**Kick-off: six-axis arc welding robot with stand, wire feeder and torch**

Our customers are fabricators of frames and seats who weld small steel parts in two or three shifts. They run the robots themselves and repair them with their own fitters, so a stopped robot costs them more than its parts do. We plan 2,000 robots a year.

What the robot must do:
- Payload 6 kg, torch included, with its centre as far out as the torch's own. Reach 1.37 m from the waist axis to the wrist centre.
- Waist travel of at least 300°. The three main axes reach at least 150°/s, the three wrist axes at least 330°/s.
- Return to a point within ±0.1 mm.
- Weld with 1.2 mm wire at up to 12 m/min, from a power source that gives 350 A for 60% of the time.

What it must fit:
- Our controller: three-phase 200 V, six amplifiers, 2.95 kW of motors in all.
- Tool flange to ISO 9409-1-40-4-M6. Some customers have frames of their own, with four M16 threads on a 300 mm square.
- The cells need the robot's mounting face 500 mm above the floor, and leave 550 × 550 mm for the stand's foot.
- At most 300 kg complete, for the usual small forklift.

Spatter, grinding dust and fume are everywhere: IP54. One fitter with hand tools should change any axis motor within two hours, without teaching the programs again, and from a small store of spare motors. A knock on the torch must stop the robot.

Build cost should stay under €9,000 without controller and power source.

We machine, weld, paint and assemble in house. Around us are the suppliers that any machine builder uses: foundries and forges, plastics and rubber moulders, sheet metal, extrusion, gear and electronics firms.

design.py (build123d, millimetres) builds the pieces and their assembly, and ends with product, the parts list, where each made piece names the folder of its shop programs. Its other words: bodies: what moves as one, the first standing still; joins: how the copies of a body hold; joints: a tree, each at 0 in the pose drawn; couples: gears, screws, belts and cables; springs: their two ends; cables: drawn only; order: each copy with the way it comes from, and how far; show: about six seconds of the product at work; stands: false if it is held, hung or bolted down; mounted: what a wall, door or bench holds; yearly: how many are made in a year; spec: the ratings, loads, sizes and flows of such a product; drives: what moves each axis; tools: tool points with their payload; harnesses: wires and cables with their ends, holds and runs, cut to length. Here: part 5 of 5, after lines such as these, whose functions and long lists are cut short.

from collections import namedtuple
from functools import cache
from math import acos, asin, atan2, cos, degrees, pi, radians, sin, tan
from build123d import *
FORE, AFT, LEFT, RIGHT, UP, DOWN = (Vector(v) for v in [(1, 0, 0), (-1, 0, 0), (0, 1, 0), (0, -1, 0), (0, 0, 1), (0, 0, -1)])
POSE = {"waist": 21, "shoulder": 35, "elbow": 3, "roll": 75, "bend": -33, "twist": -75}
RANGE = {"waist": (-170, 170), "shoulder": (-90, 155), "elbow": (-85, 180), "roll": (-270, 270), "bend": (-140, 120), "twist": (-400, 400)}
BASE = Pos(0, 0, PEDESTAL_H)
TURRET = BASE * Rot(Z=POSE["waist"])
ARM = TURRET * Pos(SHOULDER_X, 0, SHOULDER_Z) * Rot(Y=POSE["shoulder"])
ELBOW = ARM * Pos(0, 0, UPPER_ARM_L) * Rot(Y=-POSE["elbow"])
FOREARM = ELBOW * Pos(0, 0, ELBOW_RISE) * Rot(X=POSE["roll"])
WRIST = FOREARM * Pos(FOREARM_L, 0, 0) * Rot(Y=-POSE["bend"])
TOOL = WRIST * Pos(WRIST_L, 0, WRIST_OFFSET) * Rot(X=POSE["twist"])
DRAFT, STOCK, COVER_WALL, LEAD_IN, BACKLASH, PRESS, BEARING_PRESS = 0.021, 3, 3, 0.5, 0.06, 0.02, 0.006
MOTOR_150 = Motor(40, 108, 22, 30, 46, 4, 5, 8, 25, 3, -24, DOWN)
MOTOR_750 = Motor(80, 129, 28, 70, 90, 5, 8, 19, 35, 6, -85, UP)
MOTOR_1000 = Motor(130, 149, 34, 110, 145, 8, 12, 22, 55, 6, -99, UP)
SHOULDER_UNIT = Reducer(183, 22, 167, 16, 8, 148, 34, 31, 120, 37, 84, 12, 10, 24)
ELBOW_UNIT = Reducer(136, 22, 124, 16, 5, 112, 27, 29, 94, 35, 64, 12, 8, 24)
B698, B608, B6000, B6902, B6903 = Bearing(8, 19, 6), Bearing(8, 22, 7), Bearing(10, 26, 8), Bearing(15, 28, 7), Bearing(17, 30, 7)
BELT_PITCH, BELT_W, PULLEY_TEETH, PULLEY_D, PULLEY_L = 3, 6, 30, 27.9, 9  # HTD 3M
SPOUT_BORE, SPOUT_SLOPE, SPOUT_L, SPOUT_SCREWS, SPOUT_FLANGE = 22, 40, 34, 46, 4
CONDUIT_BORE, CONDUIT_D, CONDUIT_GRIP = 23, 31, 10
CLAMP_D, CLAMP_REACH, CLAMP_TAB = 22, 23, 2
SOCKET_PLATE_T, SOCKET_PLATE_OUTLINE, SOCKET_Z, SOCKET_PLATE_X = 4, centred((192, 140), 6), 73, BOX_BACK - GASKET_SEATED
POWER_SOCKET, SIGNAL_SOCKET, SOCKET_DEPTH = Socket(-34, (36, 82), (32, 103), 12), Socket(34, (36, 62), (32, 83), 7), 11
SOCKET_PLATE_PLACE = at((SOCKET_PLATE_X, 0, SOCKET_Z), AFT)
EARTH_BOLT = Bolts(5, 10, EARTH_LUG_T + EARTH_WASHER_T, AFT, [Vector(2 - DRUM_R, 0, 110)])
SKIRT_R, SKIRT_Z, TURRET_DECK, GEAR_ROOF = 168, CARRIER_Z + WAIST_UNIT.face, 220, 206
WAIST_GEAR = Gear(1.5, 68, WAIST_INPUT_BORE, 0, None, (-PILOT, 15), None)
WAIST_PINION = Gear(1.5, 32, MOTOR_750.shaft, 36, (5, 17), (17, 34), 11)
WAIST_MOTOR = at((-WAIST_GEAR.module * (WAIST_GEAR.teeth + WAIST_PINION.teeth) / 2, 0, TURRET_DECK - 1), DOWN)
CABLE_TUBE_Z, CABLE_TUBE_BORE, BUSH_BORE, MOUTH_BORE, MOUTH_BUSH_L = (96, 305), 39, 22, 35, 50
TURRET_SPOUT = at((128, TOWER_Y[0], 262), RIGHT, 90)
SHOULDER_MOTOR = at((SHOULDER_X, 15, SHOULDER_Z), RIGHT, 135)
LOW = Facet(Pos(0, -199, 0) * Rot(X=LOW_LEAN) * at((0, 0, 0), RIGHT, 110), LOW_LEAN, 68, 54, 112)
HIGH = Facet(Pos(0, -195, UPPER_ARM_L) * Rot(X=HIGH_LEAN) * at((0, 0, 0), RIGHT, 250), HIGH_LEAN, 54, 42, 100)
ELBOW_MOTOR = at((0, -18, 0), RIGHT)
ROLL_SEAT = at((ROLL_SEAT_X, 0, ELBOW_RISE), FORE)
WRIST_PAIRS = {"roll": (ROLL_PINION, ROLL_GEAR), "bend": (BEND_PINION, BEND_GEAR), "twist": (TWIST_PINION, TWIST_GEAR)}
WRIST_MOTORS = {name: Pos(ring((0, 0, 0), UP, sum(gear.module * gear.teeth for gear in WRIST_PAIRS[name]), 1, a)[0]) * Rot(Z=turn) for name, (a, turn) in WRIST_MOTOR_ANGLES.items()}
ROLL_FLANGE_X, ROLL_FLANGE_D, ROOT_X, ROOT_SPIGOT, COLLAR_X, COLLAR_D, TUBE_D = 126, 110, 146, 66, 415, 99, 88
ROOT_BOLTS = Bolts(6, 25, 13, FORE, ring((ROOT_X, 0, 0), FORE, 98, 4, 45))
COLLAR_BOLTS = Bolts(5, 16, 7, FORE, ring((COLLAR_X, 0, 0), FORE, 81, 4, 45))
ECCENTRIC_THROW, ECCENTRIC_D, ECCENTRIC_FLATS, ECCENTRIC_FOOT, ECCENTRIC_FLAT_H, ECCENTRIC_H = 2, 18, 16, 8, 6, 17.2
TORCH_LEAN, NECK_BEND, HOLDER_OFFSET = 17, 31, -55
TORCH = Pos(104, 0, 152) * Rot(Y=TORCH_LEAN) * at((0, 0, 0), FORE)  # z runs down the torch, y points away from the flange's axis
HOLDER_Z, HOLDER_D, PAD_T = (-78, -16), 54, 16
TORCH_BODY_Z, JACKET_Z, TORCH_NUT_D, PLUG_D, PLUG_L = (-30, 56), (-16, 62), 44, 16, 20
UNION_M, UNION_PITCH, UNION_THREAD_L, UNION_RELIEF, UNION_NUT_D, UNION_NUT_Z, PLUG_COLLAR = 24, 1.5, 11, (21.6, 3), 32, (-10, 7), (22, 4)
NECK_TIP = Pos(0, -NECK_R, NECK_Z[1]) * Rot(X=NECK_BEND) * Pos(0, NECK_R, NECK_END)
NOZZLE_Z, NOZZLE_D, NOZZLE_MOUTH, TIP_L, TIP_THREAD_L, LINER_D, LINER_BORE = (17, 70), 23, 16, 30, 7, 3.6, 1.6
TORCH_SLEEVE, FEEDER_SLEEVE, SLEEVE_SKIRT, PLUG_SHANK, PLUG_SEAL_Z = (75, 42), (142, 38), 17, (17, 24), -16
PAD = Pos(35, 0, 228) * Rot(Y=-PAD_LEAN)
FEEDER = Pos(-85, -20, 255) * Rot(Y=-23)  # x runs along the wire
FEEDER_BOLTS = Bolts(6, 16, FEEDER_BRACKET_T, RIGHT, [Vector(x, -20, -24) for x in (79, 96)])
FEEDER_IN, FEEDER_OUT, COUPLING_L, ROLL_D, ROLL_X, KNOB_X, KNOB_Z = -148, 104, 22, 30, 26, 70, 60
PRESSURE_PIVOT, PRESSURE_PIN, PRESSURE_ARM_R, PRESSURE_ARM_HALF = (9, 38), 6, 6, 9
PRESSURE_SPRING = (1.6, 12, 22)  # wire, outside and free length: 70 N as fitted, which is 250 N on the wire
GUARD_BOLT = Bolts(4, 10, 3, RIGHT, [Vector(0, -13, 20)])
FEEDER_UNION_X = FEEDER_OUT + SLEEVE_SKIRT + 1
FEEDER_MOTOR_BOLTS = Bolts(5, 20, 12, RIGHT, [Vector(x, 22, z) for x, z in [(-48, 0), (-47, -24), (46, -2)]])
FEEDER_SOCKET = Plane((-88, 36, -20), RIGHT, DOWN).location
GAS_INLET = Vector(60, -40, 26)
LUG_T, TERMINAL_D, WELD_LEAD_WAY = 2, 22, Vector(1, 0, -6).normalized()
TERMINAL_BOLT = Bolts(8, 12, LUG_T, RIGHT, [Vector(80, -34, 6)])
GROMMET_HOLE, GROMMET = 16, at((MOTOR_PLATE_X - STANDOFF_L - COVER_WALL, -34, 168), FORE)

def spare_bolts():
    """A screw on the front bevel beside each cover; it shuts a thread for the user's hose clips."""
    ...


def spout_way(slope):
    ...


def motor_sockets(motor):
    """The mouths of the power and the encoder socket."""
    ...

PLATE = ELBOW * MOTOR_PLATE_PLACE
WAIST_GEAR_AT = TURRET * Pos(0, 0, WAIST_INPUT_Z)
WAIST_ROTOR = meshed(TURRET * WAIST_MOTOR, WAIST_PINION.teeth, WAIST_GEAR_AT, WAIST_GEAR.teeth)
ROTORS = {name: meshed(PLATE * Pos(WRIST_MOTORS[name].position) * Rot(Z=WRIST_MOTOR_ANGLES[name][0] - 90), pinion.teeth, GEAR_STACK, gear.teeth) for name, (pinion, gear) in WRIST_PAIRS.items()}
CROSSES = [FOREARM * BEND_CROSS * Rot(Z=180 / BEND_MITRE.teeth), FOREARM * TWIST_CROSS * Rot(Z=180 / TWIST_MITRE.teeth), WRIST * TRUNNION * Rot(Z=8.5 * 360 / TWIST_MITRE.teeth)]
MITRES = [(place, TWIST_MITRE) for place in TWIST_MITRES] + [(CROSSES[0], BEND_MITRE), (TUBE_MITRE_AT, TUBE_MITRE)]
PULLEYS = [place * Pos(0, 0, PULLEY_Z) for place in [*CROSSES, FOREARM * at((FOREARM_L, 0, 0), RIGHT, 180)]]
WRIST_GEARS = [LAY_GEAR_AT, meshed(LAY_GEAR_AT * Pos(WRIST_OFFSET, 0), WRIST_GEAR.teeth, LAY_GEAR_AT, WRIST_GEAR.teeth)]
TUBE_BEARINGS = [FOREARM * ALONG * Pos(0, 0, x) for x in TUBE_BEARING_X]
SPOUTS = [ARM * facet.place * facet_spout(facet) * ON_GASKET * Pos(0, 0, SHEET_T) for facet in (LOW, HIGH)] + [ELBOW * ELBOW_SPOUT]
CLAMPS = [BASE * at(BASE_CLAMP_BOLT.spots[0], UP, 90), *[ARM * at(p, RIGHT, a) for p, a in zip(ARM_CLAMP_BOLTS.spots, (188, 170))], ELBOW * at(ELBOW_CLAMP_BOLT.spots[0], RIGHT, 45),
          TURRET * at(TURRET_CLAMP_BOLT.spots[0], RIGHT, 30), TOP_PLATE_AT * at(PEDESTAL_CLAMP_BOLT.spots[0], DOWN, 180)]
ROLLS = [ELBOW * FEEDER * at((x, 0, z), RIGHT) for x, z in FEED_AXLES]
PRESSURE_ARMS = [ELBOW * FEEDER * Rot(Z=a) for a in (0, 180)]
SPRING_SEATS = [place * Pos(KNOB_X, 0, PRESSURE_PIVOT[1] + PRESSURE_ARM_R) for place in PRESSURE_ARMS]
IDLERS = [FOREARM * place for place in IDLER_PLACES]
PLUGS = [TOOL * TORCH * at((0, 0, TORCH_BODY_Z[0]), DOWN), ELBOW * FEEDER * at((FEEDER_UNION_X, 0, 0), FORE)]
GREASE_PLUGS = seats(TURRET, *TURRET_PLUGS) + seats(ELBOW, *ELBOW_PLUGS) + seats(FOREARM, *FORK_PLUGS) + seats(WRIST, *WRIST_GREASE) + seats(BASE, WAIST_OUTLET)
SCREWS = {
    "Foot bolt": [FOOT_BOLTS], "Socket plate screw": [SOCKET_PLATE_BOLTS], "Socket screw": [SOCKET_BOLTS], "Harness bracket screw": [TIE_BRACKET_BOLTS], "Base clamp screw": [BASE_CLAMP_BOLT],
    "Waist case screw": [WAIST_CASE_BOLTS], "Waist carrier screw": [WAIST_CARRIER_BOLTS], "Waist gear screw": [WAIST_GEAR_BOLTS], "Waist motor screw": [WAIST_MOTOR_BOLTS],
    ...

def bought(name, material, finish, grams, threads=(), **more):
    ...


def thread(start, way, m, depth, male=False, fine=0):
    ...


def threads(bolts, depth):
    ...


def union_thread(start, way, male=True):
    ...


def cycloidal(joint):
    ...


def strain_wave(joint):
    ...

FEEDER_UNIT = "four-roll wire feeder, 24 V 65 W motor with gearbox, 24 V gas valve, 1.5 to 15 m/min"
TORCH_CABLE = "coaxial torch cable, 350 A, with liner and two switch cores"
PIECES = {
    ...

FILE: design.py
    "Feeder plug": bought("feeder end of a " + TORCH_CABLE, "brass", "brass", 62), "Feeder sleeve": bought("feeder end of a " + TORCH_CABLE, "PVC", "#a81430 plastic", 200),
    **{f"{side} union nut": bought(f"{side.lower()} end of a " + TORCH_CABLE, "brass", "brass", 50, [union_thread((0, 0, UNION_NUT_Z[0]), UP, False)]) for side in ("Torch", "Feeder")},
    "Feeder frame": bought(FEEDER_UNIT, "aluminium", "#34363a paint", 800, threads(FEEDER_BOLTS, 14) + threads(TERMINAL_BOLT, 14) + threads(GUARD_BOLT, 14)
                           + [union_thread((FEEDER_UNION_X, 0, 0), AFT), thread((FEEDER_IN, 0, 0), FORE, 12, 12)] + [thread((x, 0, KNOB_Z), UP, 8, 12, True) for x in (-KNOB_X, KNOB_X)]),
    "Feeder motor": bought(FEEDER_UNIT, "steel", "black paint", 2100, threads(FEEDER_MOTOR_BOLTS, 10)),
    "Feeder pinion": bought(FEEDER_UNIT, "steel", "bright steel", 42), "Feed roll": bought(FEEDER_UNIT, "tool steel", "bright steel", 54),
    "Pressure arm": bought(FEEDER_UNIT, "aluminium", "aluminium", 45), "Feeder guard": bought("clear roll guard for the wire feeder", "PC", "clear", 32),
    "Pressure spring": bought("compression spring, wire {}, outside {}, free length {}".format(*PRESSURE_SPRING), "spring steel wire", "bright steel", 2.7, flexible=True),
    "Pressure knob": bought("knurled pressure knob M8", "brass", "#4a4028 paint", 50, [thread((0, 0, 0), UP, 8, 14)]),
    "Conduit coupling": bought("quick coupling for a wire conduit, M12", "brass", "brass", 70, [thread((0, 0, 0), DOWN, 12, 10, True)]),
    "Terminal boot": bought("insulating boot for an M8 terminal and 95 mm2 cable", "silicone rubber", "black rubber", 7, flexible=True),
    "Insulator cap": bought("blanking plug for a 13 mm counterbore", "PA6", "black plastic", 0.4),
    "Grommet": bought("rubber cable bushing for a 16 mm hole in a 3 mm wall", "rubber NBR", "black rubber", 1.5),
}


def copies(name, *numbers):
    """Copies of a piece by number; without numbers, all the screws of a pattern."""
    return [f"{name}-{k}" for k in numbers or range(1, 1 + sum(len(bolts.spots) for bolts in SCREWS[name]))]


def every(*names):
    """All the screws of each pattern, and the one copy of each other piece."""
    return [copy for name in names for copy in (copies(name) if name in SCREWS else [name + "-1"])]


def bearing(size, *numbers):
    return copies(f"Bearing {size} outer", *numbers) + copies(f"Bearing {size} inner", *numbers)


def some(count, name):
    return copies(name, *range(1, count + 1))


def hub(kind, k):
    """The key and the set screw of a gear, a mitre or a pulley."""
    return [f"{kind} key-{k}", f"{kind} screw-{k}"]


CROSS_SHAFTS = [("Bend cross shaft-1", "Bend mitre gear-1", 5), ("Cross shaft-1", "Twist mitre gear-2", 2), ("Cross shaft-2", "Twist mitre gear-3", 3)]  # with the number of the mitre's key, screw and shim


def cross_shaft_body(k):
    bar, mitre, n = CROSS_SHAFTS[k - 1]
    return [bar, mitre, f"Mitre shim-{n}", f"Shaft circlip 8-{k}", f"Pulley-{k}"] + hub("Mitre", n) + hub("Pulley", k) + copies("Bearing 698 inner", 2 * k - 1, 2 * k)


BODIES = {
    "base": ["Base-1"],
    "turret": every("Turret", "Cable tube", "Cable bush", "Mouth bush", "Waist reducer case", "Waist O-ring", "Waist case screw", "Waist motor", "Waist motor screw", "Motor O-ring", "Card bracket", "Card bracket screw", "Battery card",
                    "Card screw", "Turret hood", "Hood screw", "Conduit gland", "Gland screw", "Shoulder reducer case", "Shoulder O-ring", "Shoulder case screw", "Shoulder motor", "Shoulder motor screw", "Shoulder cap", "Cap screw",
                    "Shoulder motor O-ring", "Hood seal", "Cap gasket", "Turret clamp screw")
    + ["Stop pin-2", "Cable clamp-5"] + copies("Stop buffer", 1, 2) + copies("Eye bolt", 1, 2) + copies("Grease plug", 1, 2, 3, 4) + copies("Card standoff", 1, 2, 3, 4) + copies("Cap standoff", 1, 2, 3),
    "upper arm": every("Upper arm", "Shoulder reducer carrier", "Shoulder carrier screw", "Elbow reducer carrier", "Elbow carrier screw", "Lower arm cover", "Upper arm cover", "Arm cover screw", "Arm hatch", "Hatch screw", "Arm clamp screw")
    + every("Lower arm gasket", "Upper arm gasket", "Hatch gasket", "Spare thread screw") + some(SHOULDER_UNIT.out_count, "Shoulder carrier washer") + some(ELBOW_UNIT.out_count, "Elbow carrier washer") + some(2, "Carrier dowel")
    + copies("Stop pin", 3, 4) + copies("Carrier cap", 1, 2) + every("Conduit elbow", "Sleeve elbow") + copies("Conduit screw", 1, 2, 3, 4) + copies("Cable clamp", 2, 3),
    "elbow": every("Elbow housing", "Elbow reducer case", "Elbow O-ring", "Elbow case screw", "Elbow motor", "Elbow motor screw", "Elbow side cover", "Side cover screw", "Filler plug", "Filler seal", "Motor plate", "Wrist motor screw", "Elbow rear cover",
                   "Rear cover screw", "Roll reducer case", "Roll case screw", "Feeder insulator", "Insulator screw", "Feeder bracket", "Feeder bracket screw", "Feeder screw", "Terminal screw", "Feeder plug", "Feeder sleeve", "Feeder union nut")
    + copies("Stop buffer", 3, 4) + copies("Grease plug", 5, 6, 7) + every("Plate dowel", "Plate diamond pin") + copies("Plate standoff", 1, 2, 3, 4) + copies("Wrist motor", 1, 2, 3) + copies("Conduit screw", 5, 6)
    + ["Cable clamp-4", "Elbow clamp screw-1", "Sleeve elbow-2", "Bearing 698 outer-7", "Preload washer-1", "Motor O-ring-2", "Plug O-ring-2"] + copies("Insulator washer", 1, 2, 3, 4) + copies("Sealing expander", 1, 2, 3, 4)
    + every("Feeder frame", "Feeder motor", "Feeder motor screw", "Conduit coupling", "Grommet", "Feeder guard", "Guard screw", "Terminal boot", "Roll O-ring", "Side cover gasket", "Rear cover gasket")
    + some(2, "Pressure knob") + some(2, "Pressure spring") + some(3, "Wrist motor O-ring") + some(4, "Insulator cap"),
    "forearm": every("Roll reducer output", "Roll flange", "Roll output screw", "Forearm tube", "Root screw", "Bore circlip 30", "Fork", "Collar screw", "Cartridge screw", "Bend belt", "Twist belt", "Fork cover screw",
                     "Bend reducer case", "Bend case screw", "Bearing 6810 outer", "Idler screw", "Bearing 6804 outer", "Bearing 6903 outer") + copies("Grease plug", 8, 9)
    + [f"{name}-{k}" for name in ("Forearm dowel", "Bearing cartridge", "Cross shaft seal", "Idler eccentric", "Bearing 6902 inner", "Shaft circlip 15", "Fork gasket", "Fork cover") for k in (1, 2)] + copies("Bearing 698 outer", 1, 2, 3, 4, 8),
    "wrist": every("Wrist body", "Bend reducer output", "Bend output screw", "Wrist trunnion", "Trunnion screw", "Bearing 6810 inner", "Bearing 608 outer", "Bearing 6000 outer", "Bore circlip 26", "Wrist nose", "Nose screw",
                   "Twist reducer case", "Twist case screw", "Flange seal") + copies("Wrist plug", 1, 2) + copies("Bearing 698 outer", 5, 6) + copies("Grease plug", 10, 11, 12, 13) + ["Cross shaft seal-3"],
    "flange": every("Tool flange", "Twist reducer output", "Twist output screw", "Flange dowel", "Torch adapter", "Adapter screw", "Holder arm", "Holder arm screw", "Safety holder", "Holder boot", "Holder top screw", "Holder insulator",
                    "Torch clamp", "Holder screw", "Torch clamp screw", "Torch body", "Torch jacket", "Torch neck", "Neck liner", "Gas diffuser", "Contact tip", "Nozzle insulator", "Gas nozzle",
                    "Torch plug", "Torch sleeve", "Plug O-ring", "Torch union nut", "Torch key", "Neck sleeve")
    + some(4, "Holder screw bush") + some(2, "Holder arm dowel") + every("Holder top dowel", "Holder diamond pin", "Clamp dowel", "Clamp diamond pin"),
    "waist input": every("Waist reducer input", "Waist gear", "Waist gear screw"),
    "waist rotor": every("Waist motor shaft", "Waist pinion", "Waist pinion screw"),
    "shoulder rotor": every("Shoulder motor shaft", "Shoulder reducer input", "Shoulder input screw"),
    "elbow rotor": every("Elbow motor shaft", "Elbow reducer input", "Elbow input screw"),
    **{f"{name} rotor": [f"Wrist motor shaft-{k}", f"{name.title()} pinion-1", f"Pinion screw-{k}"] for k, name in enumerate(WRIST_MOTORS, 1)},
    "roll input": every("Roll wave generator", "Roll gear", "Roll gear screw"),
    "tube shaft": every("Tube shaft", "Bend gear", "Tube mitre gear", "Tube mitre shim", "Bearing 6804 inner", "Bearing 6903 inner", "Bearing spacer", "Shaft circlip 17") + hub("Gear", 1) + hub("Mitre", 6) + some(2, "Needle bearing"),
    "bend cross shaft": cross_shaft_body(1),
    "bend input": ["Bend wave generator-1", "Pulley-4"] + hub("Pulley", 4),
    "inner shaft": every("Inner shaft", "Twist gear", "Twist mitre gear", "Mitre shim") + hub("Gear", 2) + hub("Mitre", 1) + copies("Bearing 698 inner", 7, 8) + copies("Shaft circlip 8", 4, 5, 6, 7),
    "twist cross shaft": cross_shaft_body(2),
    "trunnion shaft": cross_shaft_body(3),
    "lay shaft": every("Lay shaft", "Bearing 608 inner", "Bearing 6000 inner", "Shaft circlip 10", "Wrist gear") + ["Twist mitre gear-4", "Mitre shim-4"] + hub("Mitre", 4) + hub("Gear", 3),
    "twist input": ["Twist wave generator-1", "Wrist gear-2"] + hub("Gear", 4),
    "bend idler": ["Bearing 6902 outer-1"], "twist idler": ["Bearing 6902 outer-2"],
    "wire feed": ["Feeder pinion-1"],
    **{f"feed roll {k}": [f"Feed roll-{k}"] for k in (1, 2, 3, 4)},
    **{f"pressure arm {k}": [f"Pressure arm-{k}"] for k in (1, 2)},
}


def point(frame, *xyz):
    return (frame * Pos(*xyz)).position


def heading(frame, way):
    return point(frame, Vector(way)) - frame.position


def hinge(name, on, frame, way=UP, moves=None):
    joint = {"name": name, "type": "hinge", "on": on, "moves": moves or name, "at": frame.position, "axis": heading(frame, way)}
    return {**joint, "range": [limit - POSE[name] for limit in RANGE[name]]} if name in RANGE else joint


JOINTS = [
    hinge("waist", "base", TURRET * Pos(0, 0, SKIRT_Z), UP, "turret"), hinge("shoulder", "turret", ARM, LEFT, "upper arm"), hinge("elbow", "upper arm", ELBOW, RIGHT),
    hinge("roll", "elbow", FOREARM * Pos(ROLL_FLANGE_X, 0), FORE, "forearm"), hinge("bend", "forearm", WRIST, RIGHT, "wrist"), hinge("twist", "wrist", TOOL, FORE, "flange"),
    hinge("waist input", "turret", WAIST_GEAR_AT), hinge("waist rotor", "turret", WAIST_ROTOR, DOWN),
    hinge("shoulder rotor", "turret", TURRET * SHOULDER_MOTOR, DOWN), hinge("elbow rotor", "elbow", ELBOW * ELBOW_MOTOR),
    *[hinge(f"{name} rotor", "elbow", place) for name, place in ROTORS.items()],
    hinge("roll input", "elbow", ELBOW * ROLL_SEAT), hinge("tube shaft", "forearm", TUBE_BEARINGS[1]), hinge("inner shaft", "forearm", TUBE_BEARINGS[1]),
    hinge("bend cross shaft", "forearm", PULLEYS[0]), hinge("bend input", "forearm", PULLEYS[3]),
    hinge("twist cross shaft", "forearm", PULLEYS[1]), hinge("trunnion shaft", "wrist", PULLEYS[2]),
    *[hinge(f"{name} idler", "forearm", place * Pos(0, 0, ECCENTRIC_FOOT)) for name, place in zip(("bend", "twist"), IDLERS)],
    hinge("lay shaft", "wrist", WRIST_GEARS[0]), hinge("twist input", "wrist", WRIST_GEARS[1]),
    *[{**hinge(f"pressure arm {k}", "elbow", place * Pos(PRESSURE_PIVOT[0], 0, PRESSURE_PIVOT[1]), RIGHT), "range": [0, 3]} for k, place in enumerate(PRESSURE_ARMS, 1)],
    hinge("wire feed", "elbow", ROLLS[4]), *[hinge(f"feed roll {k}", f"pressure arm {k}" if k < 3 else "elbow", place) for k, place in enumerate(ROLLS[:4], 1)],
]


def couple(follows, drive, ratio, follower, driver, **more):
    return {"follows": follows, "drive": drive, "ratio": ratio, "between": [follower, driver], **more}


WRIST_STAGE = {name: -gear.teeth / pinion.teeth for name, (pinion, gear) in WRIST_PAIRS.items()}
IDLER_RATIO = -PULLEY_D / B6902.outside
# The nested shafts are a differential: the bend and twist rotors also turn with the roll, and the twist rotor with the bend. Each couple gives its own joint's share only
COUPLES = [
    couple("waist input", "waist", -57, "Waist reducer input-1", "Waist reducer case-1", unit=True),
    couple("waist rotor", "waist input", -WAIST_GEAR.teeth / WAIST_PINION.teeth, "Waist pinion-1", "Waist gear-1"),
    couple("shoulder rotor", "shoulder", 121, "Shoulder reducer input-1", "Shoulder reducer carrier-1", unit=True),
    couple("elbow rotor", "elbow", -126, "Elbow reducer input-1", "Elbow reducer case-1", unit=True),
    couple("roll input", "roll", -50, "Roll wave generator-1", "Roll reducer output-1", unit=True),
    couple("roll rotor", "roll input", WRIST_STAGE["roll"], "Roll pinion-1", "Roll gear-1"),
    couple("bend input", "bend", -80, "Bend wave generator-1", "Bend reducer output-1", unit=True),
    couple("bend cross shaft", "bend input", 1, "Pulley-1", "Pulley-4", belt="Bend belt-1"),
    couple("bend idler", "bend input", IDLER_RATIO, "Bearing 6902 outer-1", "Pulley-4", belt="Bend belt-1", crossed=True),  # no belt is crossed: the idlers run on their backs
    couple("tube shaft", "bend cross shaft", 1, "Tube mitre gear-1", "Bend mitre gear-1"),
    couple("bend rotor", "tube shaft", WRIST_STAGE["bend"], "Bend pinion-1", "Bend gear-1"),
    couple("twist input", "twist", -50, "Twist wave generator-1", "Twist reducer output-1", unit=True),
    couple("lay shaft", "twist input", -1, "Wrist gear-1", "Wrist gear-2"),
    couple("trunnion shaft", "lay shaft", -1, "Twist mitre gear-3", "Twist mitre gear-4"),
    couple("twist cross shaft", "trunnion shaft", 1, "Pulley-2", "Pulley-3", belt="Twist belt-1"),
    couple("twist idler", "trunnion shaft", IDLER_RATIO, "Bearing 6902 outer-2", "Pulley-3", belt="Twist belt-1", crossed=True),
    couple("inner shaft", "twist cross shaft", 1, "Twist mitre gear-1", "Twist mitre gear-2"),
    couple("twist rotor", "inner shaft", WRIST_STAGE["twist"], "Twist pinion-1", "Twist gear-1"),
    *[couple(f"feed roll {k}", "wire feed", -0.75, f"Feed roll-{k}", "Feeder pinion-1", unit=True) for k in (3, 4)],
    *[couple(f"feed roll {k}", f"feed roll {5 - k}", -1, f"Feed roll-{k}", f"Feed roll-{5 - k}", unit=True) for k in (1, 2)],
]


def drive(joint, motor, k, rated, peak, speed, **more):
    return {"joint": joint, "by": [f"{motor}-{k}", f"{motor} shaft-{k}"], "rated": rated, "peak": peak, "speed": speed, "brake": True, **more}


# Motor torque x ratio x efficiency, or the reducer's own rating where that is lower. The twist motor turns with the roll as well as with the bend
# The torch is part of the 6 kg payload, whose centre may lie as far out as the torch's: roll and bend then hold 26 N m.
DRIVES = [
    drive("waist", "Waist motor", 1, 235, 700, 170), drive("shoulder", "Shoulder motor", 1, 490, 1400, 190), drive("elbow", "Elbow motor", 1, 245, 610, 190),
    drive("roll", "Wrist motor", 1, 33, 98, 370), drive("bend", "Wrist motor", 2, 31, 74, 375, **{"with": "roll"}), drive("twist", "Wrist motor", 3, 11, 23, 600, **{"with": "bend"}),
    {"joint": "wire feed", "by": ["Feeder motor-1", "Feeder pinion-1"], "rated": 2, "peak": 5, "speed": 1280},
]

# Not drawn or listed: grease in all gear chambers, thread locker on all set screws and screws of the drive train, retaining compound on the stop pins, liquid gasket under the motor plate and the flanges
# of forearm and wrist, and a cured silicone bead on the rim of the hood
JOINS = [
    *[[f"Column channel-{k}", other, "weld"] for k in (1, 2) for other in ("Foot plate-1", "Top plate-1", "Column web-1", "Column web-2")],  # MAG fillet welds
    ["Torch neck-1", "Torch body-1", "solder"],  # silver brazed by torch
    ["Cap gasket-1", "Turret-1", "glue"], ["Rear cover gasket-1", "Elbow housing-1", "glue"],  # self-adhesive
    ["Torch jacket-1", "Torch body-1", "glue"], ["Hood seal-1", "Turret-1", "glue"],  # epoxy; self-adhesive foam
    ["Torch jacket-1", "Torch clamp-1", "clamp"],
    *[[a, b, "press"] for a, b in [
        ("Cable tube-1", "Turret-1"), ("Cable bush-1", "Cable tube-1"), ("Waist seal-1", "Base-1"), ("Flange seal-1", "Wrist nose-1"),
        ("Mouth bush-1", "Cable tube-1"), ("Carrier cap-1", "Shoulder reducer carrier-1"), ("Carrier cap-2", "Elbow reducer carrier-1"),
        ("Bearing 6902 inner-1", "Idler eccentric-1"), ("Bearing 6902 inner-2", "Idler eccentric-2"), *[(plug, "Elbow housing-1") for plug in copies("Sealing expander", 1, 2, 3, 4)],
        ("Plate dowel-1", "Elbow housing-1"), ("Plate diamond pin-1", "Elbow housing-1"), ("Flange dowel-1", "Tool flange-1"), ("Wrist plug-1", "Wrist body-1"), ("Wrist plug-2", "Wrist body-1"),
        *zip(some(4, "Stop pin"), ("Base-1", "Turret-1", "Upper arm-1", "Upper arm-1")), ("Stop sleeve-1", "Stop pin-1"), *zip(some(2, "Forearm dowel"), ("Roll flange-1", "Forearm tube-1")),
        ("Holder top dowel-1", "Holder arm-1"), ("Holder diamond pin-1", "Holder arm-1"), ("Clamp dowel-1", "Torch clamp-1"), ("Clamp diamond pin-1", "Torch clamp-1"),
        *zip(some(3, "Cross shaft seal"), ("Bearing cartridge-1", "Bearing cartridge-2", "Wrist trunnion-1")),
        *[(copy, host) for name, count, host in [("Holder arm dowel", 2, "Torch adapter-1"), ("Carrier dowel", 2, "Upper arm-1"), ("Insulator cap", 4, "Feeder insulator-1")] for copy in some(count, name)],
        ("Terminal boot-1", "Feeder frame-1"), ("Needle bearing-1", "Tube shaft-1"), ("Needle bearing-2", "Tube shaft-1"), ("Bearing 6804 outer-1", "Roll flange-1"), ("Bearing 608 inner-1", "Lay shaft-1"), ("Bearing 6810 inner-1", "Wrist trunnion-1")]],
]


def put(what, frame=None, way=UP, travel=60):
    """A step of the order: a piece, a pattern of screws, a group or a list of copies, and the side that it comes from."""
    what = what if isinstance(what, list) else [what] if what[0] == "@" or what[-1].isdigit() and "-" in what else every(what)
    return {"put": what, "from": heading(frame, way), "travel": travel} if frame else {"put": what}


def stack(frame, way, travel, *things):
    return [put(what, frame, way, travel) for what in things]


def group(name, first, *steps):
    return {"group": name, "steps": [put(first), *steps]}


def fit_mitre(mitre, n, shim):
    place = MITRES[n - 1][0]
    return [put(shim, place, DOWN, 50), put(f"Mitre key-{n}", place, FORE, 10), put(mitre, place, DOWN, 50), put(f"Mitre screw-{n}", place, FORE, 20)]


def cartridge(k, housing, *more):
    place, (bar, mitre, n) = CROSSES[k - 1], CROSS_SHAFTS[k - 1]
    return group(f"cartridge {k}", housing, *more, *stack(place, UP, 30, f"Cross shaft seal-{k}", bearing(698, 2 * k)), *stack(place, DOWN, 60, bearing(698, 2 * k - 1), bar),
                 put(f"Shaft circlip 8-{k}", place, UP, 30), put(f"Pulley key-{k}", place, FORE, 10), *fit_mitre(mitre, n, f"Mitre shim-{n}"))


def shut(*numbers):
    return [put(f"Grease plug-{k}", GREASE_PLUGS[k - 1], UP, 20) for k in numbers]


ORDER = [
    put("Foot plate"), *stack(BASE, UP, 500, copies("Column channel", 1, 2), copies("Column web", 1, 2), "Top plate"),
    group("waist reducer", every(*cycloidal("Waist")), *stack(BASE, UP, 50, "Waist O-ring", "Waist gear", "Waist gear screw"), put("Carrier O-ring", BASE, DOWN)),
    group("turret", "Turret", *stack(BASE, DOWN, 170, "Cable tube", "Stop pin-2", "@waist reducer", "Waist case screw")),
    group("waist", "Base", *shut(14), *stack(BASE, UP, 100, "Waist seal", some(4, "Deck plug"), "Stop pin-1", "Stop sleeve", "@turret"), *stack(BASE, DOWN, 130, "Waist carrier screw", "Mouth bush")),
    *stack(BASE, UP, 150, "@waist", *copies("Foot washer", 1, 2, 3, 4), *copies("Foot bolt"), copies("Eye bolt", 1, 2)), *shut(1, 2, 3, 4),
    {"put": ["Cable bush-1"], "path": [UP * 20, heading(TURRET, (-200, 0, 0))]},
    group("waist motor", every("Waist motor", "Waist motor shaft"), put("Motor O-ring-1", WAIST_ROTOR), put("Waist pinion", WAIST_ROTOR), put("Waist pinion screw", WAIST_ROTOR, LEFT)),
    *stack(BASE, UP, 150, "@waist motor", "Waist motor screw", "Card bracket", "Card bracket screw"),
    *stack(TURRET, LEFT, 30, copies("Card standoff", 1, 2, 3, 4), "Battery card", "Card screw"),
    group("shoulder reducer", every(*cycloidal("Shoulder")), put("Shoulder O-ring", TURRET, LEFT)),
    *stack(TURRET, RIGHT, 100, "@shoulder reducer", "Shoulder case screw", copies("Stop buffer", 1, 2), "Conduit gland", "Gland screw"),
    *stack(TURRET, LEFT, 180, "Shoulder motor O-ring", every("Shoulder motor", "Shoulder motor shaft"), "Shoulder motor screw", copies("Cap standoff", 1, 2, 3)),
    group("upper arm", "Upper arm", *stack(ARM, LEFT, 60, copies("Stop pin", 3, 4), some(2, "Carrier dowel")), *[put(copy, ARM, bolts.up) for copy, bolts in zip(copies("Spare thread screw"), spare_bolts())]),
    *stack(TURRET, RIGHT, 130, "Shoulder input screw", "Carrier cap-1", "@upper arm", some(SHOULDER_UNIT.out_count, "Shoulder carrier washer"), "Shoulder carrier screw"),
    group("elbow reducer", every(*cycloidal("Elbow")), put("Elbow O-ring", ELBOW, LEFT)),
    group("elbow", "Elbow housing", *stack(ELBOW, RIGHT, 90, copies("Sealing expander", 1, 2, 3, 4), "@elbow reducer", "Elbow case screw", copies("Stop buffer", 3, 4)),
          *stack(ELBOW, RIGHT, 90, "Filler seal", "Filler plug", "Sleeve elbow-2", copies("Conduit screw", 5, 6)),
          *stack(ELBOW, LEFT, 160, "Motor O-ring-2", every("Elbow motor", "Elbow motor shaft"), "Elbow motor screw"), *stack(ELBOW, RIGHT, 90, "Elbow input screw", "Carrier cap-2"),
          *shut(5, 6, 7), put(every("Plate dowel", "Plate diamond pin"), ELBOW, AFT, 80)),
    put("@elbow", ELBOW, LEFT), *stack(ELBOW, RIGHT, 130, some(ELBOW_UNIT.out_count, "Elbow carrier washer"), "Elbow carrier screw"),
    group("roll reducer", every(*strain_wave("Roll")), *stack(ELBOW, AFT, 30, "Roll O-ring", "Roll gear", "Roll gear screw")),
    *stack(ELBOW, FORE, 70, "@roll reducer", "Roll case screw", "Roll flange", "Roll output screw", bearing(6804, 1), "Forearm dowel-1", "Forearm tube", "Forearm dowel-2"),
    *[{"put": [copy], "path": [heading(FOREARM, FORE * 25.5), heading(FOREARM, (0, p.Y, p.Z))]} for copy, p in zip(copies("Root screw"), ROOT_BOLTS.spots)],
    group("tube shaft", "Tube shaft", put("Gear key-1", FOREARM, LEFT, 10), *stack(FOREARM, AFT, 30, "Needle bearing-1", "Bend gear"), put("Gear screw-1", FOREARM, LEFT), put("Needle bearing-2", FOREARM, FORE)),
    put("@tube shaft", FOREARM, AFT, 500),
    *stack(FOREARM, FORE, 40, bearing(6903, 1), "Bore circlip 30-1", "Bearing spacer", "Shaft circlip 17-1"), *fit_mitre("Tube mitre gear", 6, "Tube mitre shim"),
    group("inner shaft", "Inner shaft", put("Gear key-2", FOREARM, LEFT, 10), *stack(FOREARM, AFT, 30, "Twist gear", "Shaft circlip 8-4", bearing(698, 7), "Shaft circlip 8-5"), put("Gear screw-2", FOREARM, LEFT, 20)),
    put("@inner shaft", FOREARM, AFT, 580), *stack(PLATE, DOWN, 80, "Preload washer", "Motor plate", copies("Plate standoff", 1, 2, 3, 4)),
    *[group(f"{name} motor", [f"Wrist motor-{k}", f"Wrist motor shaft-{k}"], *stack(PLATE, UP, 40, f"Wrist motor O-ring-{k}", f"{name.title()} pinion"), put(f"Pinion screw-{k}", ROTORS[name], LEFT, 20)) for k, name in enumerate(ROTORS, 1)],
    *stack(PLATE, DOWN, 120, *[f"@{name} motor" for name in ROTORS], "Wrist motor screw"),
    put("Shaft circlip 8-6", FOREARM, FORE), *fit_mitre("Twist mitre gear-1", 1, "Mitre shim-1"), *stack(FOREARM, FORE, 140, "Shaft circlip 8-7", bearing(698, 8), "Fork"), *shut(8, 9),
    *[{"put": [copy], "path": [heading(FOREARM, FORE * 16.5), heading(FOREARM, (0, p.Y, 0))]} for copy, p in zip(copies("Collar screw"), COLLAR_BOLTS.spots)],
    group("lay shaft", "Lay shaft", put(bearing(608, 1), WRIST, AFT, 30), *fit_mitre("Twist mitre gear-4", 4, "Mitre shim-4"),
          *stack(WRIST, FORE, 40, bearing(6000, 1), "Shaft circlip 10-1"), put("Gear key-3", WRIST, UP, 10)),
    group("nose", "Wrist nose", *stack(WRIST, AFT, 70, every(*strain_wave("Twist")), "Twist case screw"),
          put("Gear key-4", WRIST_GEARS[1], FORE, 10), put("Wrist gear-2", WRIST, AFT), put("Gear screw-4", WRIST_GEARS[1], FORE, 20),
          *stack(WRIST, FORE, 50, "Flange seal", "Tool flange", "Twist output screw", "Flange dowel")),
    group("wrist body", "Wrist body", *shut(10, 11, 12, 13)), put("@wrist body", FOREARM, FORE, 120),
    *stack(FOREARM, RIGHT, 50, every(*strain_wave("Bend")), "Bend case screw"), put("Bend output screw", FOREARM, LEFT, 90),
    *stack(WRIST, FORE, 160, "@lay shaft", "Bore circlip 26-1", "Wrist gear-1"), {"put": ["Gear screw-3"], "path": [heading(WRIST, UP * 20), heading(WRIST, FORE * 40)]},
    *stack(WRIST, FORE, 160, "@nose", "Nose screw"), put("Wrist plug-1", WRIST, LEFT), put("Wrist plug-2", WRIST, RIGHT),
    cartridge(1, "Bearing cartridge-1"), cartridge(2, "Bearing cartridge-2"), cartridge(3, "Wrist trunnion", put(bearing(6810, 1), WRIST, RIGHT, 30)),
    put("Pulley key-4", PULLEYS[3], FORE, 10),
    group("bend belt", copies("Pulley", 1, 4), {"put": ["Bend belt-1"], "in_place": "wound"}), group("twist belt", copies("Pulley", 2, 3), {"put": ["Twist belt-1"], "in_place": "wound"}),
    *stack(FOREARM, RIGHT, 60, "@cartridge 1", copies("Cartridge screw", 1, 2, 3, 4), "@bend belt"),
    *stack(FOREARM, LEFT, 60, "@cartridge 2", copies("Cartridge screw", 5, 6, 7, 8), "@cartridge 3", "Trunnion screw", "@twist belt"),
    *[{"put": [f"Pulley screw-{k}"], "path": [heading(place, FORE * 16), heading(place, UP * 60)]} for k, place in enumerate(PULLEYS, 1)],
    *[group(f"idler {k}", f"Idler eccentric-{k}", *stack(place, UP, 20, bearing(6902, k), f"Shaft circlip 15-{k}")) for k, place in enumerate(IDLERS, 1)],
    *stack(FOREARM, LEFT, 40, "@idler 2", "Idler screw-2", "Fork gasket-1", "Fork cover-1", copies("Fork cover screw")[:5]),
    *stack(FOREARM, RIGHT, 40, "@idler 1", "Idler screw-1", "Fork gasket-2", "Fork cover-2", copies("Fork cover screw")[5:]),
    *stack(ARM * LOW.place, UP, 40, "Lower arm gasket", "Lower arm cover", copies("Arm cover screw", 1, 2), "Conduit elbow-1", copies("Conduit screw", 1, 2)),
    *stack(ARM * HIGH.place, UP, 40, "Upper arm gasket", "Upper arm cover", copies("Arm cover screw", 3, 4), "Sleeve elbow-1", copies("Conduit screw", 3, 4)),
    *stack(BASE, DOWN, 40, "Cable clamp-6", "Pedestal clamp screw"), *stack(ARM, RIGHT, 40, copies("Cable clamp", 2, 3, 4, 5), "Turret clamp screw", "Elbow clamp screw", "Arm clamp screw"),
    *stack(ELBOW * PAD, UP, 50, "Feeder insulator", copies("Insulator washer", 1, 2, 3, 4), "Insulator screw", some(4, "Insulator cap"), "Feeder bracket", "Feeder bracket screw"),
    group("socket plate", "Socket plate", *stack(BASE, AFT, 40, "Power socket", "Base socket", "Socket screw"), *stack(BASE, FORE, 30, "Harness bracket", "Harness bracket screw"), *stack(BASE, UP, 30, "Cable clamp-1", "Base clamp screw")),
    *stack(BASE, AFT, 150, "Earth lock washer", "Earth screw", "Socket plate gasket", "@socket plate", "Socket plate screw"),
    *[{"put": [copy], "path": [heading(TURRET, AFT * back), UP * 170]} for copy, back in (("Hood seal-1", 8), ("Turret hood-1", 2))], put("Hood screw", BASE, UP, 170),
    *stack(TURRET, LEFT, 130, "Cap gasket", "Shoulder cap", "Cap screw"), *stack(ARM, LEFT, 50, "Hatch gasket", "Arm hatch", "Hatch screw", "Side cover gasket", "Elbow side cover", "Side cover screw"),
    *stack(ELBOW, AFT, 70, "Rear cover gasket", "Elbow rear cover", "Rear cover screw", "Grommet"),
    group("feeder", every("Feeder frame", "Feeder motor", "Feeder pinion") + some(4, "Feed roll") + some(2, "Pressure arm"), *stack(ELBOW, RIGHT, 60, "Feeder motor screw", "Feeder guard", "Guard screw"),
          *stack(ELBOW * FEEDER, UP, 60, some(2, "Pressure spring"), some(2, "Pressure knob")), put("Conduit coupling", ELBOW * FEEDER, AFT)),
    put("@feeder", ELBOW * FEEDER), *stack(ELBOW, RIGHT, 40, "Feeder screw", "Terminal screw", "Terminal boot"),
    group("torch", "Torch body", put("Torch neck", TOOL * TORCH), {"put": ["Neck sleeve-1"], "in_place": "threaded"}, put("Gas diffuser", TOOL * TORCH * NECK_TIP),
          put("Torch jacket", TOOL * TORCH, DOWN, 100), put("Torch key", TOOL * TORCH, RIGHT, 10),
          {"put": ["Neck liner-1"], "in_place": "threaded"}, *stack(TOOL * TORCH * NECK_TIP, UP, 80, "Contact tip", "Nozzle insulator", "Gas nozzle")),
    *stack(TOOL, FORE, 40, "Torch adapter", "Adapter screw", "Holder arm"), *stack(TOOL, RIGHT, 60, some(2, "Holder arm dowel"), "Holder arm screw"), put(every("Holder top dowel", "Holder diamond pin"), TOOL * TORCH, UP, 20),
    put(every("Safety holder", "Holder boot"), TOOL * TORCH), put("Holder top screw", TOOL * TORCH, DOWN, 30),
    group("torch clamp", "Torch clamp", put(every("Clamp dowel", "Clamp diamond pin"), TOOL * TORCH, DOWN, 20)),
    *stack(TOOL * TORCH, UP, 60, "Holder insulator", "@torch clamp", copies("Holder screw bush", 1, 2, 3, 4), "Holder screw", "@torch"), put("Torch clamp screw", TOOL * TORCH, FORE),
    *[group(f"{side.lower()} end", every(f"{side} plug", f"{side} union nut", f"{side} sleeve"), put(f"Plug O-ring-{k}", PLUGS[k - 1], DOWN, 20)) for k, side in enumerate(("Torch", "Feeder"), 1)],
    put("@torch end", PLUGS[0], UP, 30), put("@feeder end", PLUGS[1], UP, 30),
]


# ================================================================ wiring
AXES = range(1, 7)
MOTORS = dict(zip(AXES, [("Waist motor-1", MOTOR_750, TURRET * WAIST_MOTOR), ("Shoulder motor-1", MOTOR_1000, TURRET * SHOULDER_MOTOR), ("Elbow motor-1", MOTOR_750, ELBOW * ELBOW_MOTOR),
                         *[(f"Wrist motor-{k}", MOTOR_150, PLATE * place) for k, place in enumerate(WRIST_MOTORS.values(), 1)]]))
MOTOR_AMPS = dict(zip(AXES, (4, 5.6, 4, 1.6, 1.6, 1.6)))
CORE_COLOURS = ["red", "black", "orange", "brown", "blue", "white", "grey"]


def encoder_nets(k):
    """The last is the screen's drain wire."""
    return ["+5V", "GND", f"BAT{k}", "GND", *data_nets(k)]


def data_nets(k):
    return [f"SD{k}P", f"SD{k}N", "FG"]


SUPPLY_NETS = ["+5V", "GND"] * 2
CARD_PLUGS = {name: sum((nets(k) + ["FG"] for k in axes), start)  # each screen has both pins of a column
              for name, nets, axes, start in [("J1", data_nets, AXES, SUPPLY_NETS), ("J2", encoder_nets, (1, 2), []), ("J3", encoder_nets, (3, 4, 5, 6), [])]}

def motor_wires(k):
    """Net, pin, wire and current of a motor's phases, earth and brake."""
    size = "AWG18" if MOTOR_AMPS[k] > 5 else "AWG20" if MOTOR_AMPS[k] > 2 else "AWG24"
    kinds = [(name, f"{size} flex 600 V {colour}", amps) for name, colour, amps in zip("UVW", ("red", "white", "black"), [MOTOR_AMPS[k]] * 3)]
    kinds += [("PE", f"{size} flex 600 V green-yellow", 0), ("BRAKE_P", "AWG24 flex 600 V yellow", 0.5), ("BRAKE_N", "AWG24 flex 600 V blue", 0.5)]
    return [(f"{name}{k}", f"motor{k}.{pin}", wire, amps) for pin, (name, wire, amps) in enumerate(kinds, 1)]


FEEDER_WIRES = [("FEED_P", "AWG20", "red", 3.5), ("FEED_N", "AWG20", "black", 3.5), ("GAS_P", "AWG24", "violet", 0.3), ("GAS_N", "AWG24", "grey", 0.3),
                ("SHOCK_P", "AWG24", "orange", 0.02), ("SHOCK_N", "AWG24", "brown", 0.02), ("TACHO_P", "AWG24", "white", 0.01), ("TACHO_N", "AWG24", "blue", 0.01)]
POWER_WIRES = sum(map(motor_wires, AXES), []) + [("PE", "earth.1", "AWG16 flex 600 V green-yellow", 0)]
FEEDER_WIRES = [(name, f"feeder.{pin}", f"{size} flex 600 V {colour}", amps) for pin, (name, size, colour, amps) in enumerate(FEEDER_WIRES, 1)]


def end(copy, by, frame, spot=(0, 0, 0), out=UP, row=FORE, **more):
    return {"on": copy, "by": by, "at": point(frame, *spot), "out": heading(frame, out), "row": heading(frame, row), **more}


def hold(frame, spot, along, **more):
    return {"at": point(frame, *spot), "along": heading(frame, Vector(along).normalized()), **more}


def way(frame, *spots):
    return [point(frame, *spot) for spot in spots]


def covered(cover, *via):
    return {"via": list(via), "cover": cover}


def guide(body, frame, spot, along):
    return [body, point(frame, *spot), heading(frame, Vector(along).normalized())]


def base_end(copy, socket):
    frame = BASE * SOCKET_PLATE_PLACE * Pos(socket.y, 0, SOCKET_PLATE_T - SOCKET_DEPTH)
    pins = {str(n + 1): point(frame, 4.5 * (n % 6 - 2.5), 5.5 * (n // 6 - (socket.rows - 1) / 2)) for n in range(6 * socket.rows)}
    return end(copy, "spring", frame, out=DOWN, row=LEFT, pins=pins, after="@socket plate")


def motor_end(k, socket):
    copy, motor, frame = MOTORS[k]
    plug, amps = [("Micro-Fit 2x3", 7), ("Nano-Fit 2x4", 6)][socket]  # a power plug doesn't enter an encoder's socket
    return end(copy, plug, frame, motor_sockets(motor)[socket], motor.out, keyed="a marker sleeve with the axis's number on each lead", fitted_in_place=True, amps=amps)


def clamp_hold(k):
    return hold(CLAMPS[k - 1], (CLAMP_REACH, 0, CLAMP_D / 2 + 3.2), LEFT, by=f"Cable clamp-{k}")


def spout_hold(k, gland):
    return hold(SPOUTS[k - 1], spout_way(SPOUT_SLOPE) * (SPOUT_L - 5), spout_way(SPOUT_SLOPE), by=gland)


ENCODER_CABLE, DATA_PAIR = ("6x0.14 screened twisted-pair robot cable", 5), ("2x0.14 screened twisted-pair torsion robot cable", 2.4)  # thin pairs and single wires take the waist's twist


def data_cable(cable, start, first, finish, last, nets):
    cores = [[name, str(first + n), str(last + n), colour, 0.2] for n, (name, colour) in enumerate(zip(nets, CORE_COLOURS[-len(nets):]))]
    return {"kind": cable[0], "d": cable[1], "from": start, "to": finish, "cores": cores}


def switch_lead(name, after, a, b, *via):
    wires = [[net, f"a.{pin}", f"b.{pin}", f"AWG24 silicone {colour}", 0.02] for pin, net, colour in [(1, "SHOCK_P", "orange"), (2, "SHOCK_N", "brown")]]
    return {"name": name, "after": after, "ends": {"a": a, "b": b}, "runs": [covered("sleeve", "a", *via, "b")], "wires": wires}


ARM_HARNESS = {
    "name": "Arm", "after": "Arm clamp screw-1",
    "ends": {"power": base_end("Power socket-1", POWER_SOCKET), "signal": base_end("Base socket-1", SIGNAL_SOCKET), **{name: {"board": "Battery card-1", "ref": name, "fitted_in_place": True} for name in CARD_PLUGS},
             **{f"motor{k}": motor_end(k, 0) for k in AXES}, **{f"encoder{k}": motor_end(k, 1) for k in AXES},
             "earth": end("Base-1", "ring M5", BASE, EARTH_BOLT.spots[0], DOWN, AFT),
             "feeder": end("Feeder motor-1", "Micro-Fit 2x4", ELBOW * FEEDER * FEEDER_SOCKET, fitted_in_place=True, after="@feeder")},
    "holds": {"base": {**clamp_hold(1), "after": "@socket plate"}, "bush": hold(TURRET, (0, 0, CABLE_TUBE_Z[1] - 5), UP, by="Cable bush-1"),
              "tower": hold(TURRET, (78, 10, 318), (1, 0, -1), body="turret"), "gland": hold(TURRET * TURRET_SPOUT, (0, 0, SPOUT_L - 5), UP, by="Conduit gland-1"),
              "low": spout_hold(1, "Conduit elbow-1"), "high": spout_hold(2, "Sleeve elbow-1"), "elbow": spout_hold(3, "Sleeve elbow-2"), "fan": hold(ELBOW, (-26, -42, 162), (-0.7, 0.7, 0.1), body="elbow"),
              "grommet": hold(ELBOW * GROMMET, (0, 0, COVER_WALL / 2), UP, by="Grommet-1", after="Grommet-1")},
    "runs": [["power", 120, "base"], ["signal", 100, "base"], ["base", 105, "earth"],
             ["base", 450, *way(BASE, (-60, 10, 32), (0, 0, 90)), "bush", 120, *way(TURRET, (25, 5, 345)), "tower", 170, *way(TURRET, (124, -25, 268)), "gland"],
             covered("ties", "bush", 230, *way(TURRET, (25, 20, 345), (55, 45, 295)), "J1"), ["J3", 110, "tower"],
             covered("ties", "bush", 205, *way(TURRET, (-5, -25, 335), (-20, -52, 290), (-45, -54, 260)), "motor1"), covered("ties", "tower", 145, *way(TURRET, (110, 45, 335), (112, 70, 352)), "motor2"),
             covered(f"conduit {CONDUIT_BORE}", "gland", 370, *way(TURRET, (145, -200, 275), (190, -250, 360), (205, -262, 440)), "low"),
             covered("ties", "low", 485, *way(ARM, (-58, -172, 190), (-66, -165, 290), (-54, -166, 390)), "high"),
             covered("sleeve", "high", 395, *way(ARM, (-5, -280, 555), (35, -245, 620), (55, -160, 655)), "elbow"),  # a closed tube, thin enough to pass between elbow and upper arm
             ["elbow", 80, "fan"],
             covered("ties", "fan", 215, *way(ELBOW, (-55, -8, 130), (-35, 0, 100), (11, 8, 70)), "motor3"), ["fan", 175, *way(ELBOW, (-55, -8, 130), (-35, 0, 100), (-4, 8, 70)), "encoder3"],
             *[["fan", length, *way(ELBOW, *spots), f"{name}{k}"] for name in ("motor", "encoder")
               for k, length, *spots in ((4, 108, (-55, -14, 160)), (5, 165, (-52, -18, 166), (-74, -38, 158), (-58, -56, 148)), (6, 170, (-62, 0, 132)))],
             covered("braid", "fan", 61, "grommet", 110, *way(ELBOW, (-135, -5, 165)), "feeder")],
    "wires": [[net, f"power.{n}", pin, wire, amps] for n, (net, pin, wire, amps) in enumerate(POWER_WIRES, 1)] + [[net, f"signal.{n}", pin, wire, amps] for n, (net, pin, wire, amps) in enumerate(FEEDER_WIRES, 31)]
    + [[net, f"signal.{n}", f"J1.{n}", "AWG24 flex " + ("black" if net == "GND" else "red"), 0.3] for n, net in enumerate(SUPPLY_NETS, 1)],
    "cables": [data_cable(DATA_PAIR, "signal", 4 * k + 1, "J1", 4 * k + 1, data_nets(k)) for k in AXES] + [data_cable(ENCODER_CABLE, "J3", 8 * k - 23, f"encoder{k}", 1, encoder_nets(k)) for k in (3, 4, 5, 6)],
}
TURRET_HARNESS = {
    "name": "Turret encoders", "after": "Arm clamp screw-1",
    "ends": {name: ARM_HARNESS["ends"].pop(name) for name in ("J2", "encoder1", "encoder2")},
    "runs": [["J2", 365, *way(TURRET, (30, 35, 325), (35, -25, 335), (-20, -58, 300), (-55, -62, 245), (-84, -50, 262)), "encoder1"], ["J2", 225, *way(TURRET, (50, 42, 310), (92, 45, 350), (103, 75, 368)), "encoder2"]],
    "cables": [data_cable(ENCODER_CABLE, "J2", 8 * k - 7, f"encoder{k}", 1, encoder_nets(k)) for k in (1, 2)],
}
# Both come uncut through a floor duct from the power source and the gas bottle. A loop between the clamps on pedestal and turret gives the waist its travel
# The turret's clamp leads the loop down and forward, so that it trails over the connector box
WELD_HARNESS = {
    "name": "Welding cable and gas hose", "after": "Terminal screw-1",
    "ends": {**{name: {"by": "open", "at": Vector(-260, y, 0), "out": UP} for name, y in (("source", 0), ("gas", 14))},
             "block": end("Feeder frame-1", "ring M8", ELBOW * FEEDER, TERMINAL_BOLT.spots[0], WELD_LEAD_WAY, RIGHT), "valve": end("Feeder frame-1", "fitting", ELBOW * FEEDER, GAS_INLET, RIGHT)},
    "holds": {"duct": hold(Location(), (-256, 0, 90), UP), "pedestal": clamp_hold(6), "skirt": clamp_hold(5), "lower": clamp_hold(2), "upper": clamp_hold(3), "head": clamp_hold(4)},
    "runs": [["source", 91, "duct"], ["gas", 93, "duct"], ["head", 84, "block"], covered("sleeve", "head", 135, "valve"),
             covered("braid", "duct", 480, Vector(-195, -70, 400), "pedestal", 1100, *way(Location(), (-130, -290, 380), (-20, -280, 220), (85, -240, 400), (115, -205, 560)), "skirt",
                     580, *way(TURRET, (-15, -215, 280), (10, -275, 380), (90, -270, 470)), "lower", 215, "upper", 640, *way(ARM, (-65, -295, 520), (0, -275, 655), (62, -175, 725)), "head")],
    "wires": [["WELD", "source.1", "block.1", "80 mm2 silicone black", 270]],
    "cables": [{"kind": "PU hose 6x4", "d": 6, "from": "gas", "to": "valve"}],
}
# Rails: all but the last come from the controller through the two base sockets. It holds their breaker and fuses, and its stop button opens the contactor of the 200 V rail and drops the brakes.
#   200 V, 16 A: six servo amplifiers -> U, V, W and PE of motors 1 to 6 (4, 5.6, 4 and 3 x 1.6 A; three times that for a second)
#   24 V, 3 A: six brake outputs -> BRAKE_P and BRAKE_N of each motor
#   5 V, 0.6 A: encoder supply -> battery card -> six encoders, each with a data pair to its amplifier and a 3.6 V cell of its own; FG joins all screens to the turret and the controller
#   24 V, 3.8 A: feeder amplifier and valve output -> feeder motor, gas valve; the tacho goes back to the amplifier
#   24 V, 20 mA: safety card -> feeder -> two cores of the torch cable -> collision switch of the torch holder
#   15 to 36 V, 350 A for 60% of the time, or 270 A without end: welding power source -> feeder's power block -> torch cable -> contact tip; it returns through the work
HARNESSES = [
    ARM_HARNESS, TURRET_HARNESS, WELD_HARNESS,
    switch_lead("Collision switch lead", "@torch end", end("Safety holder-1", "lead", TOOL * TORCH, (3 - HOLDER_D / 2, HOLDER_OFFSET, -38), AFT, UP),
                end("Torch sleeve-1", "Micro-Fit 2", TOOL * TORCH, (-TORCH_SLEEVE[1] / 2, 0, -55), AFT, UP), 92, *way(TOOL * TORCH, (-52, -28, -46))),
    switch_lead("Torch cable lead", "@feeder end", end("Feeder sleeve-1", "lead", ELBOW * FEEDER, (150, 0, FEEDER_SLEEVE[1] / 2), UP),
                end("Feeder frame-1", "Micro-Fit 2", ELBOW * FEEDER, (84, 10, 22), UP), 100, *way(ELBOW * FEEDER, (118, 5, 52))),
]
# The two flexible casings that the welding wire is pushed through: from the drum to the feeder, and from the feeder to the torch.
LINERS = [
    {"d": 10, "finish": "#8c1820 plastic", "through": [guide("elbow", ELBOW * FEEDER, (FEEDER_IN - COUPLING_L, 0, 0), AFT), guide("elbow", ELBOW, (-362, -20, 60), (-0.15, 0, -1)),
                                                       guide("base", BASE, (-251, -214, 311), (-0.45, -0.4, -0.8)), guide("base", Location(), (-700, -700, 5), (-0.7, -0.7, 0))]},
    {"d": 24, "finish": "black rubber", "through": [guide("elbow", ELBOW * FEEDER, (FEEDER_UNION_X + FEEDER_SLEEVE[0], 0, 0), FORE), guide("elbow", ELBOW, (560, -15, 585), (0.85, 0, 0.5)),
                                                    guide("elbow", ELBOW, (775, 5, 535), (0.35, 0.1, -0.9)), guide("flange", TOOL * TORCH, (0, 0, TORCH_BODY_Z[0] - TORCH_SLEEVE[0]), UP)]},
]

AIR_MOVES = [((-60, -35, 15, -75, -35, 75), 1.6), ((-21.5, -23.5, -9.5, -15, -23.5, 7.5), 1.2)]
SEAM = [(-21.5, -7, -10, -3, -16.5, -12), (-15.8, -6.6, -9.5, -1, -12, -10), (-10.3, -5.1, -7.5, 0.5, -8, -7.5), (-4.9, -3.2, -4.7, 1, -3.5, -4), (0, 0, 0, 0, 0, 0)]

product = {
    "name": "Six-axis arc welding robot",
    "yearly": 2000,
    "pieces": PIECES,
    "bodies": BODIES,
    "joins": JOINS,
    "joints": JOINTS,
    "couples": COUPLES,
    "drives": DRIVES,
    "springs": [{"copy": f"Pressure spring-{k}", "from": [f"pressure arm {k}", seat.position], "to": ["elbow", point(place, KNOB_X, 0, KNOB_Z)]} for k, (place, seat) in enumerate(zip(PRESSURE_ARMS, SPRING_SEATS), 1)],
    "tools": [{"on": "Tool flange-1", "at": TOOL.position, "payload_kg": 6}],
    "harnesses": HARNESSES,
    "cables": LINERS,
    "order": ORDER,
    "show": [{"move": dict(zip(POSE, angles)), "seconds": seconds} for angles, seconds in AIR_MOVES]
    + [{"move": {**dict(zip(POSE, angles)), "wire feed": 360 * k}, "seconds": 0.7, "steady": True} for k, angles in enumerate(SEAM)],
    "stands": False,
    "mounted": ["Foot plate-1"],
    # 161 kg of arm, and by estimate 92 kg of pedestal and 7 kg of feeder and torch
    "spec": {"grams": 260000, "volts": 200, "watts": 2950, "ip": 54,
             "flows": [{"of": "argon", "bar": 1, "in": point(TOOL * TORCH, 0, 3, 0), "out": point(TOOL * TORCH * NECK_TIP, 6, 0, NOZZLE_Z[1] - 3), "bore": 2}],
             "mates": [["Tool flange-1", "PCD 40"], ["Base-1", "holes 300"]]},
}
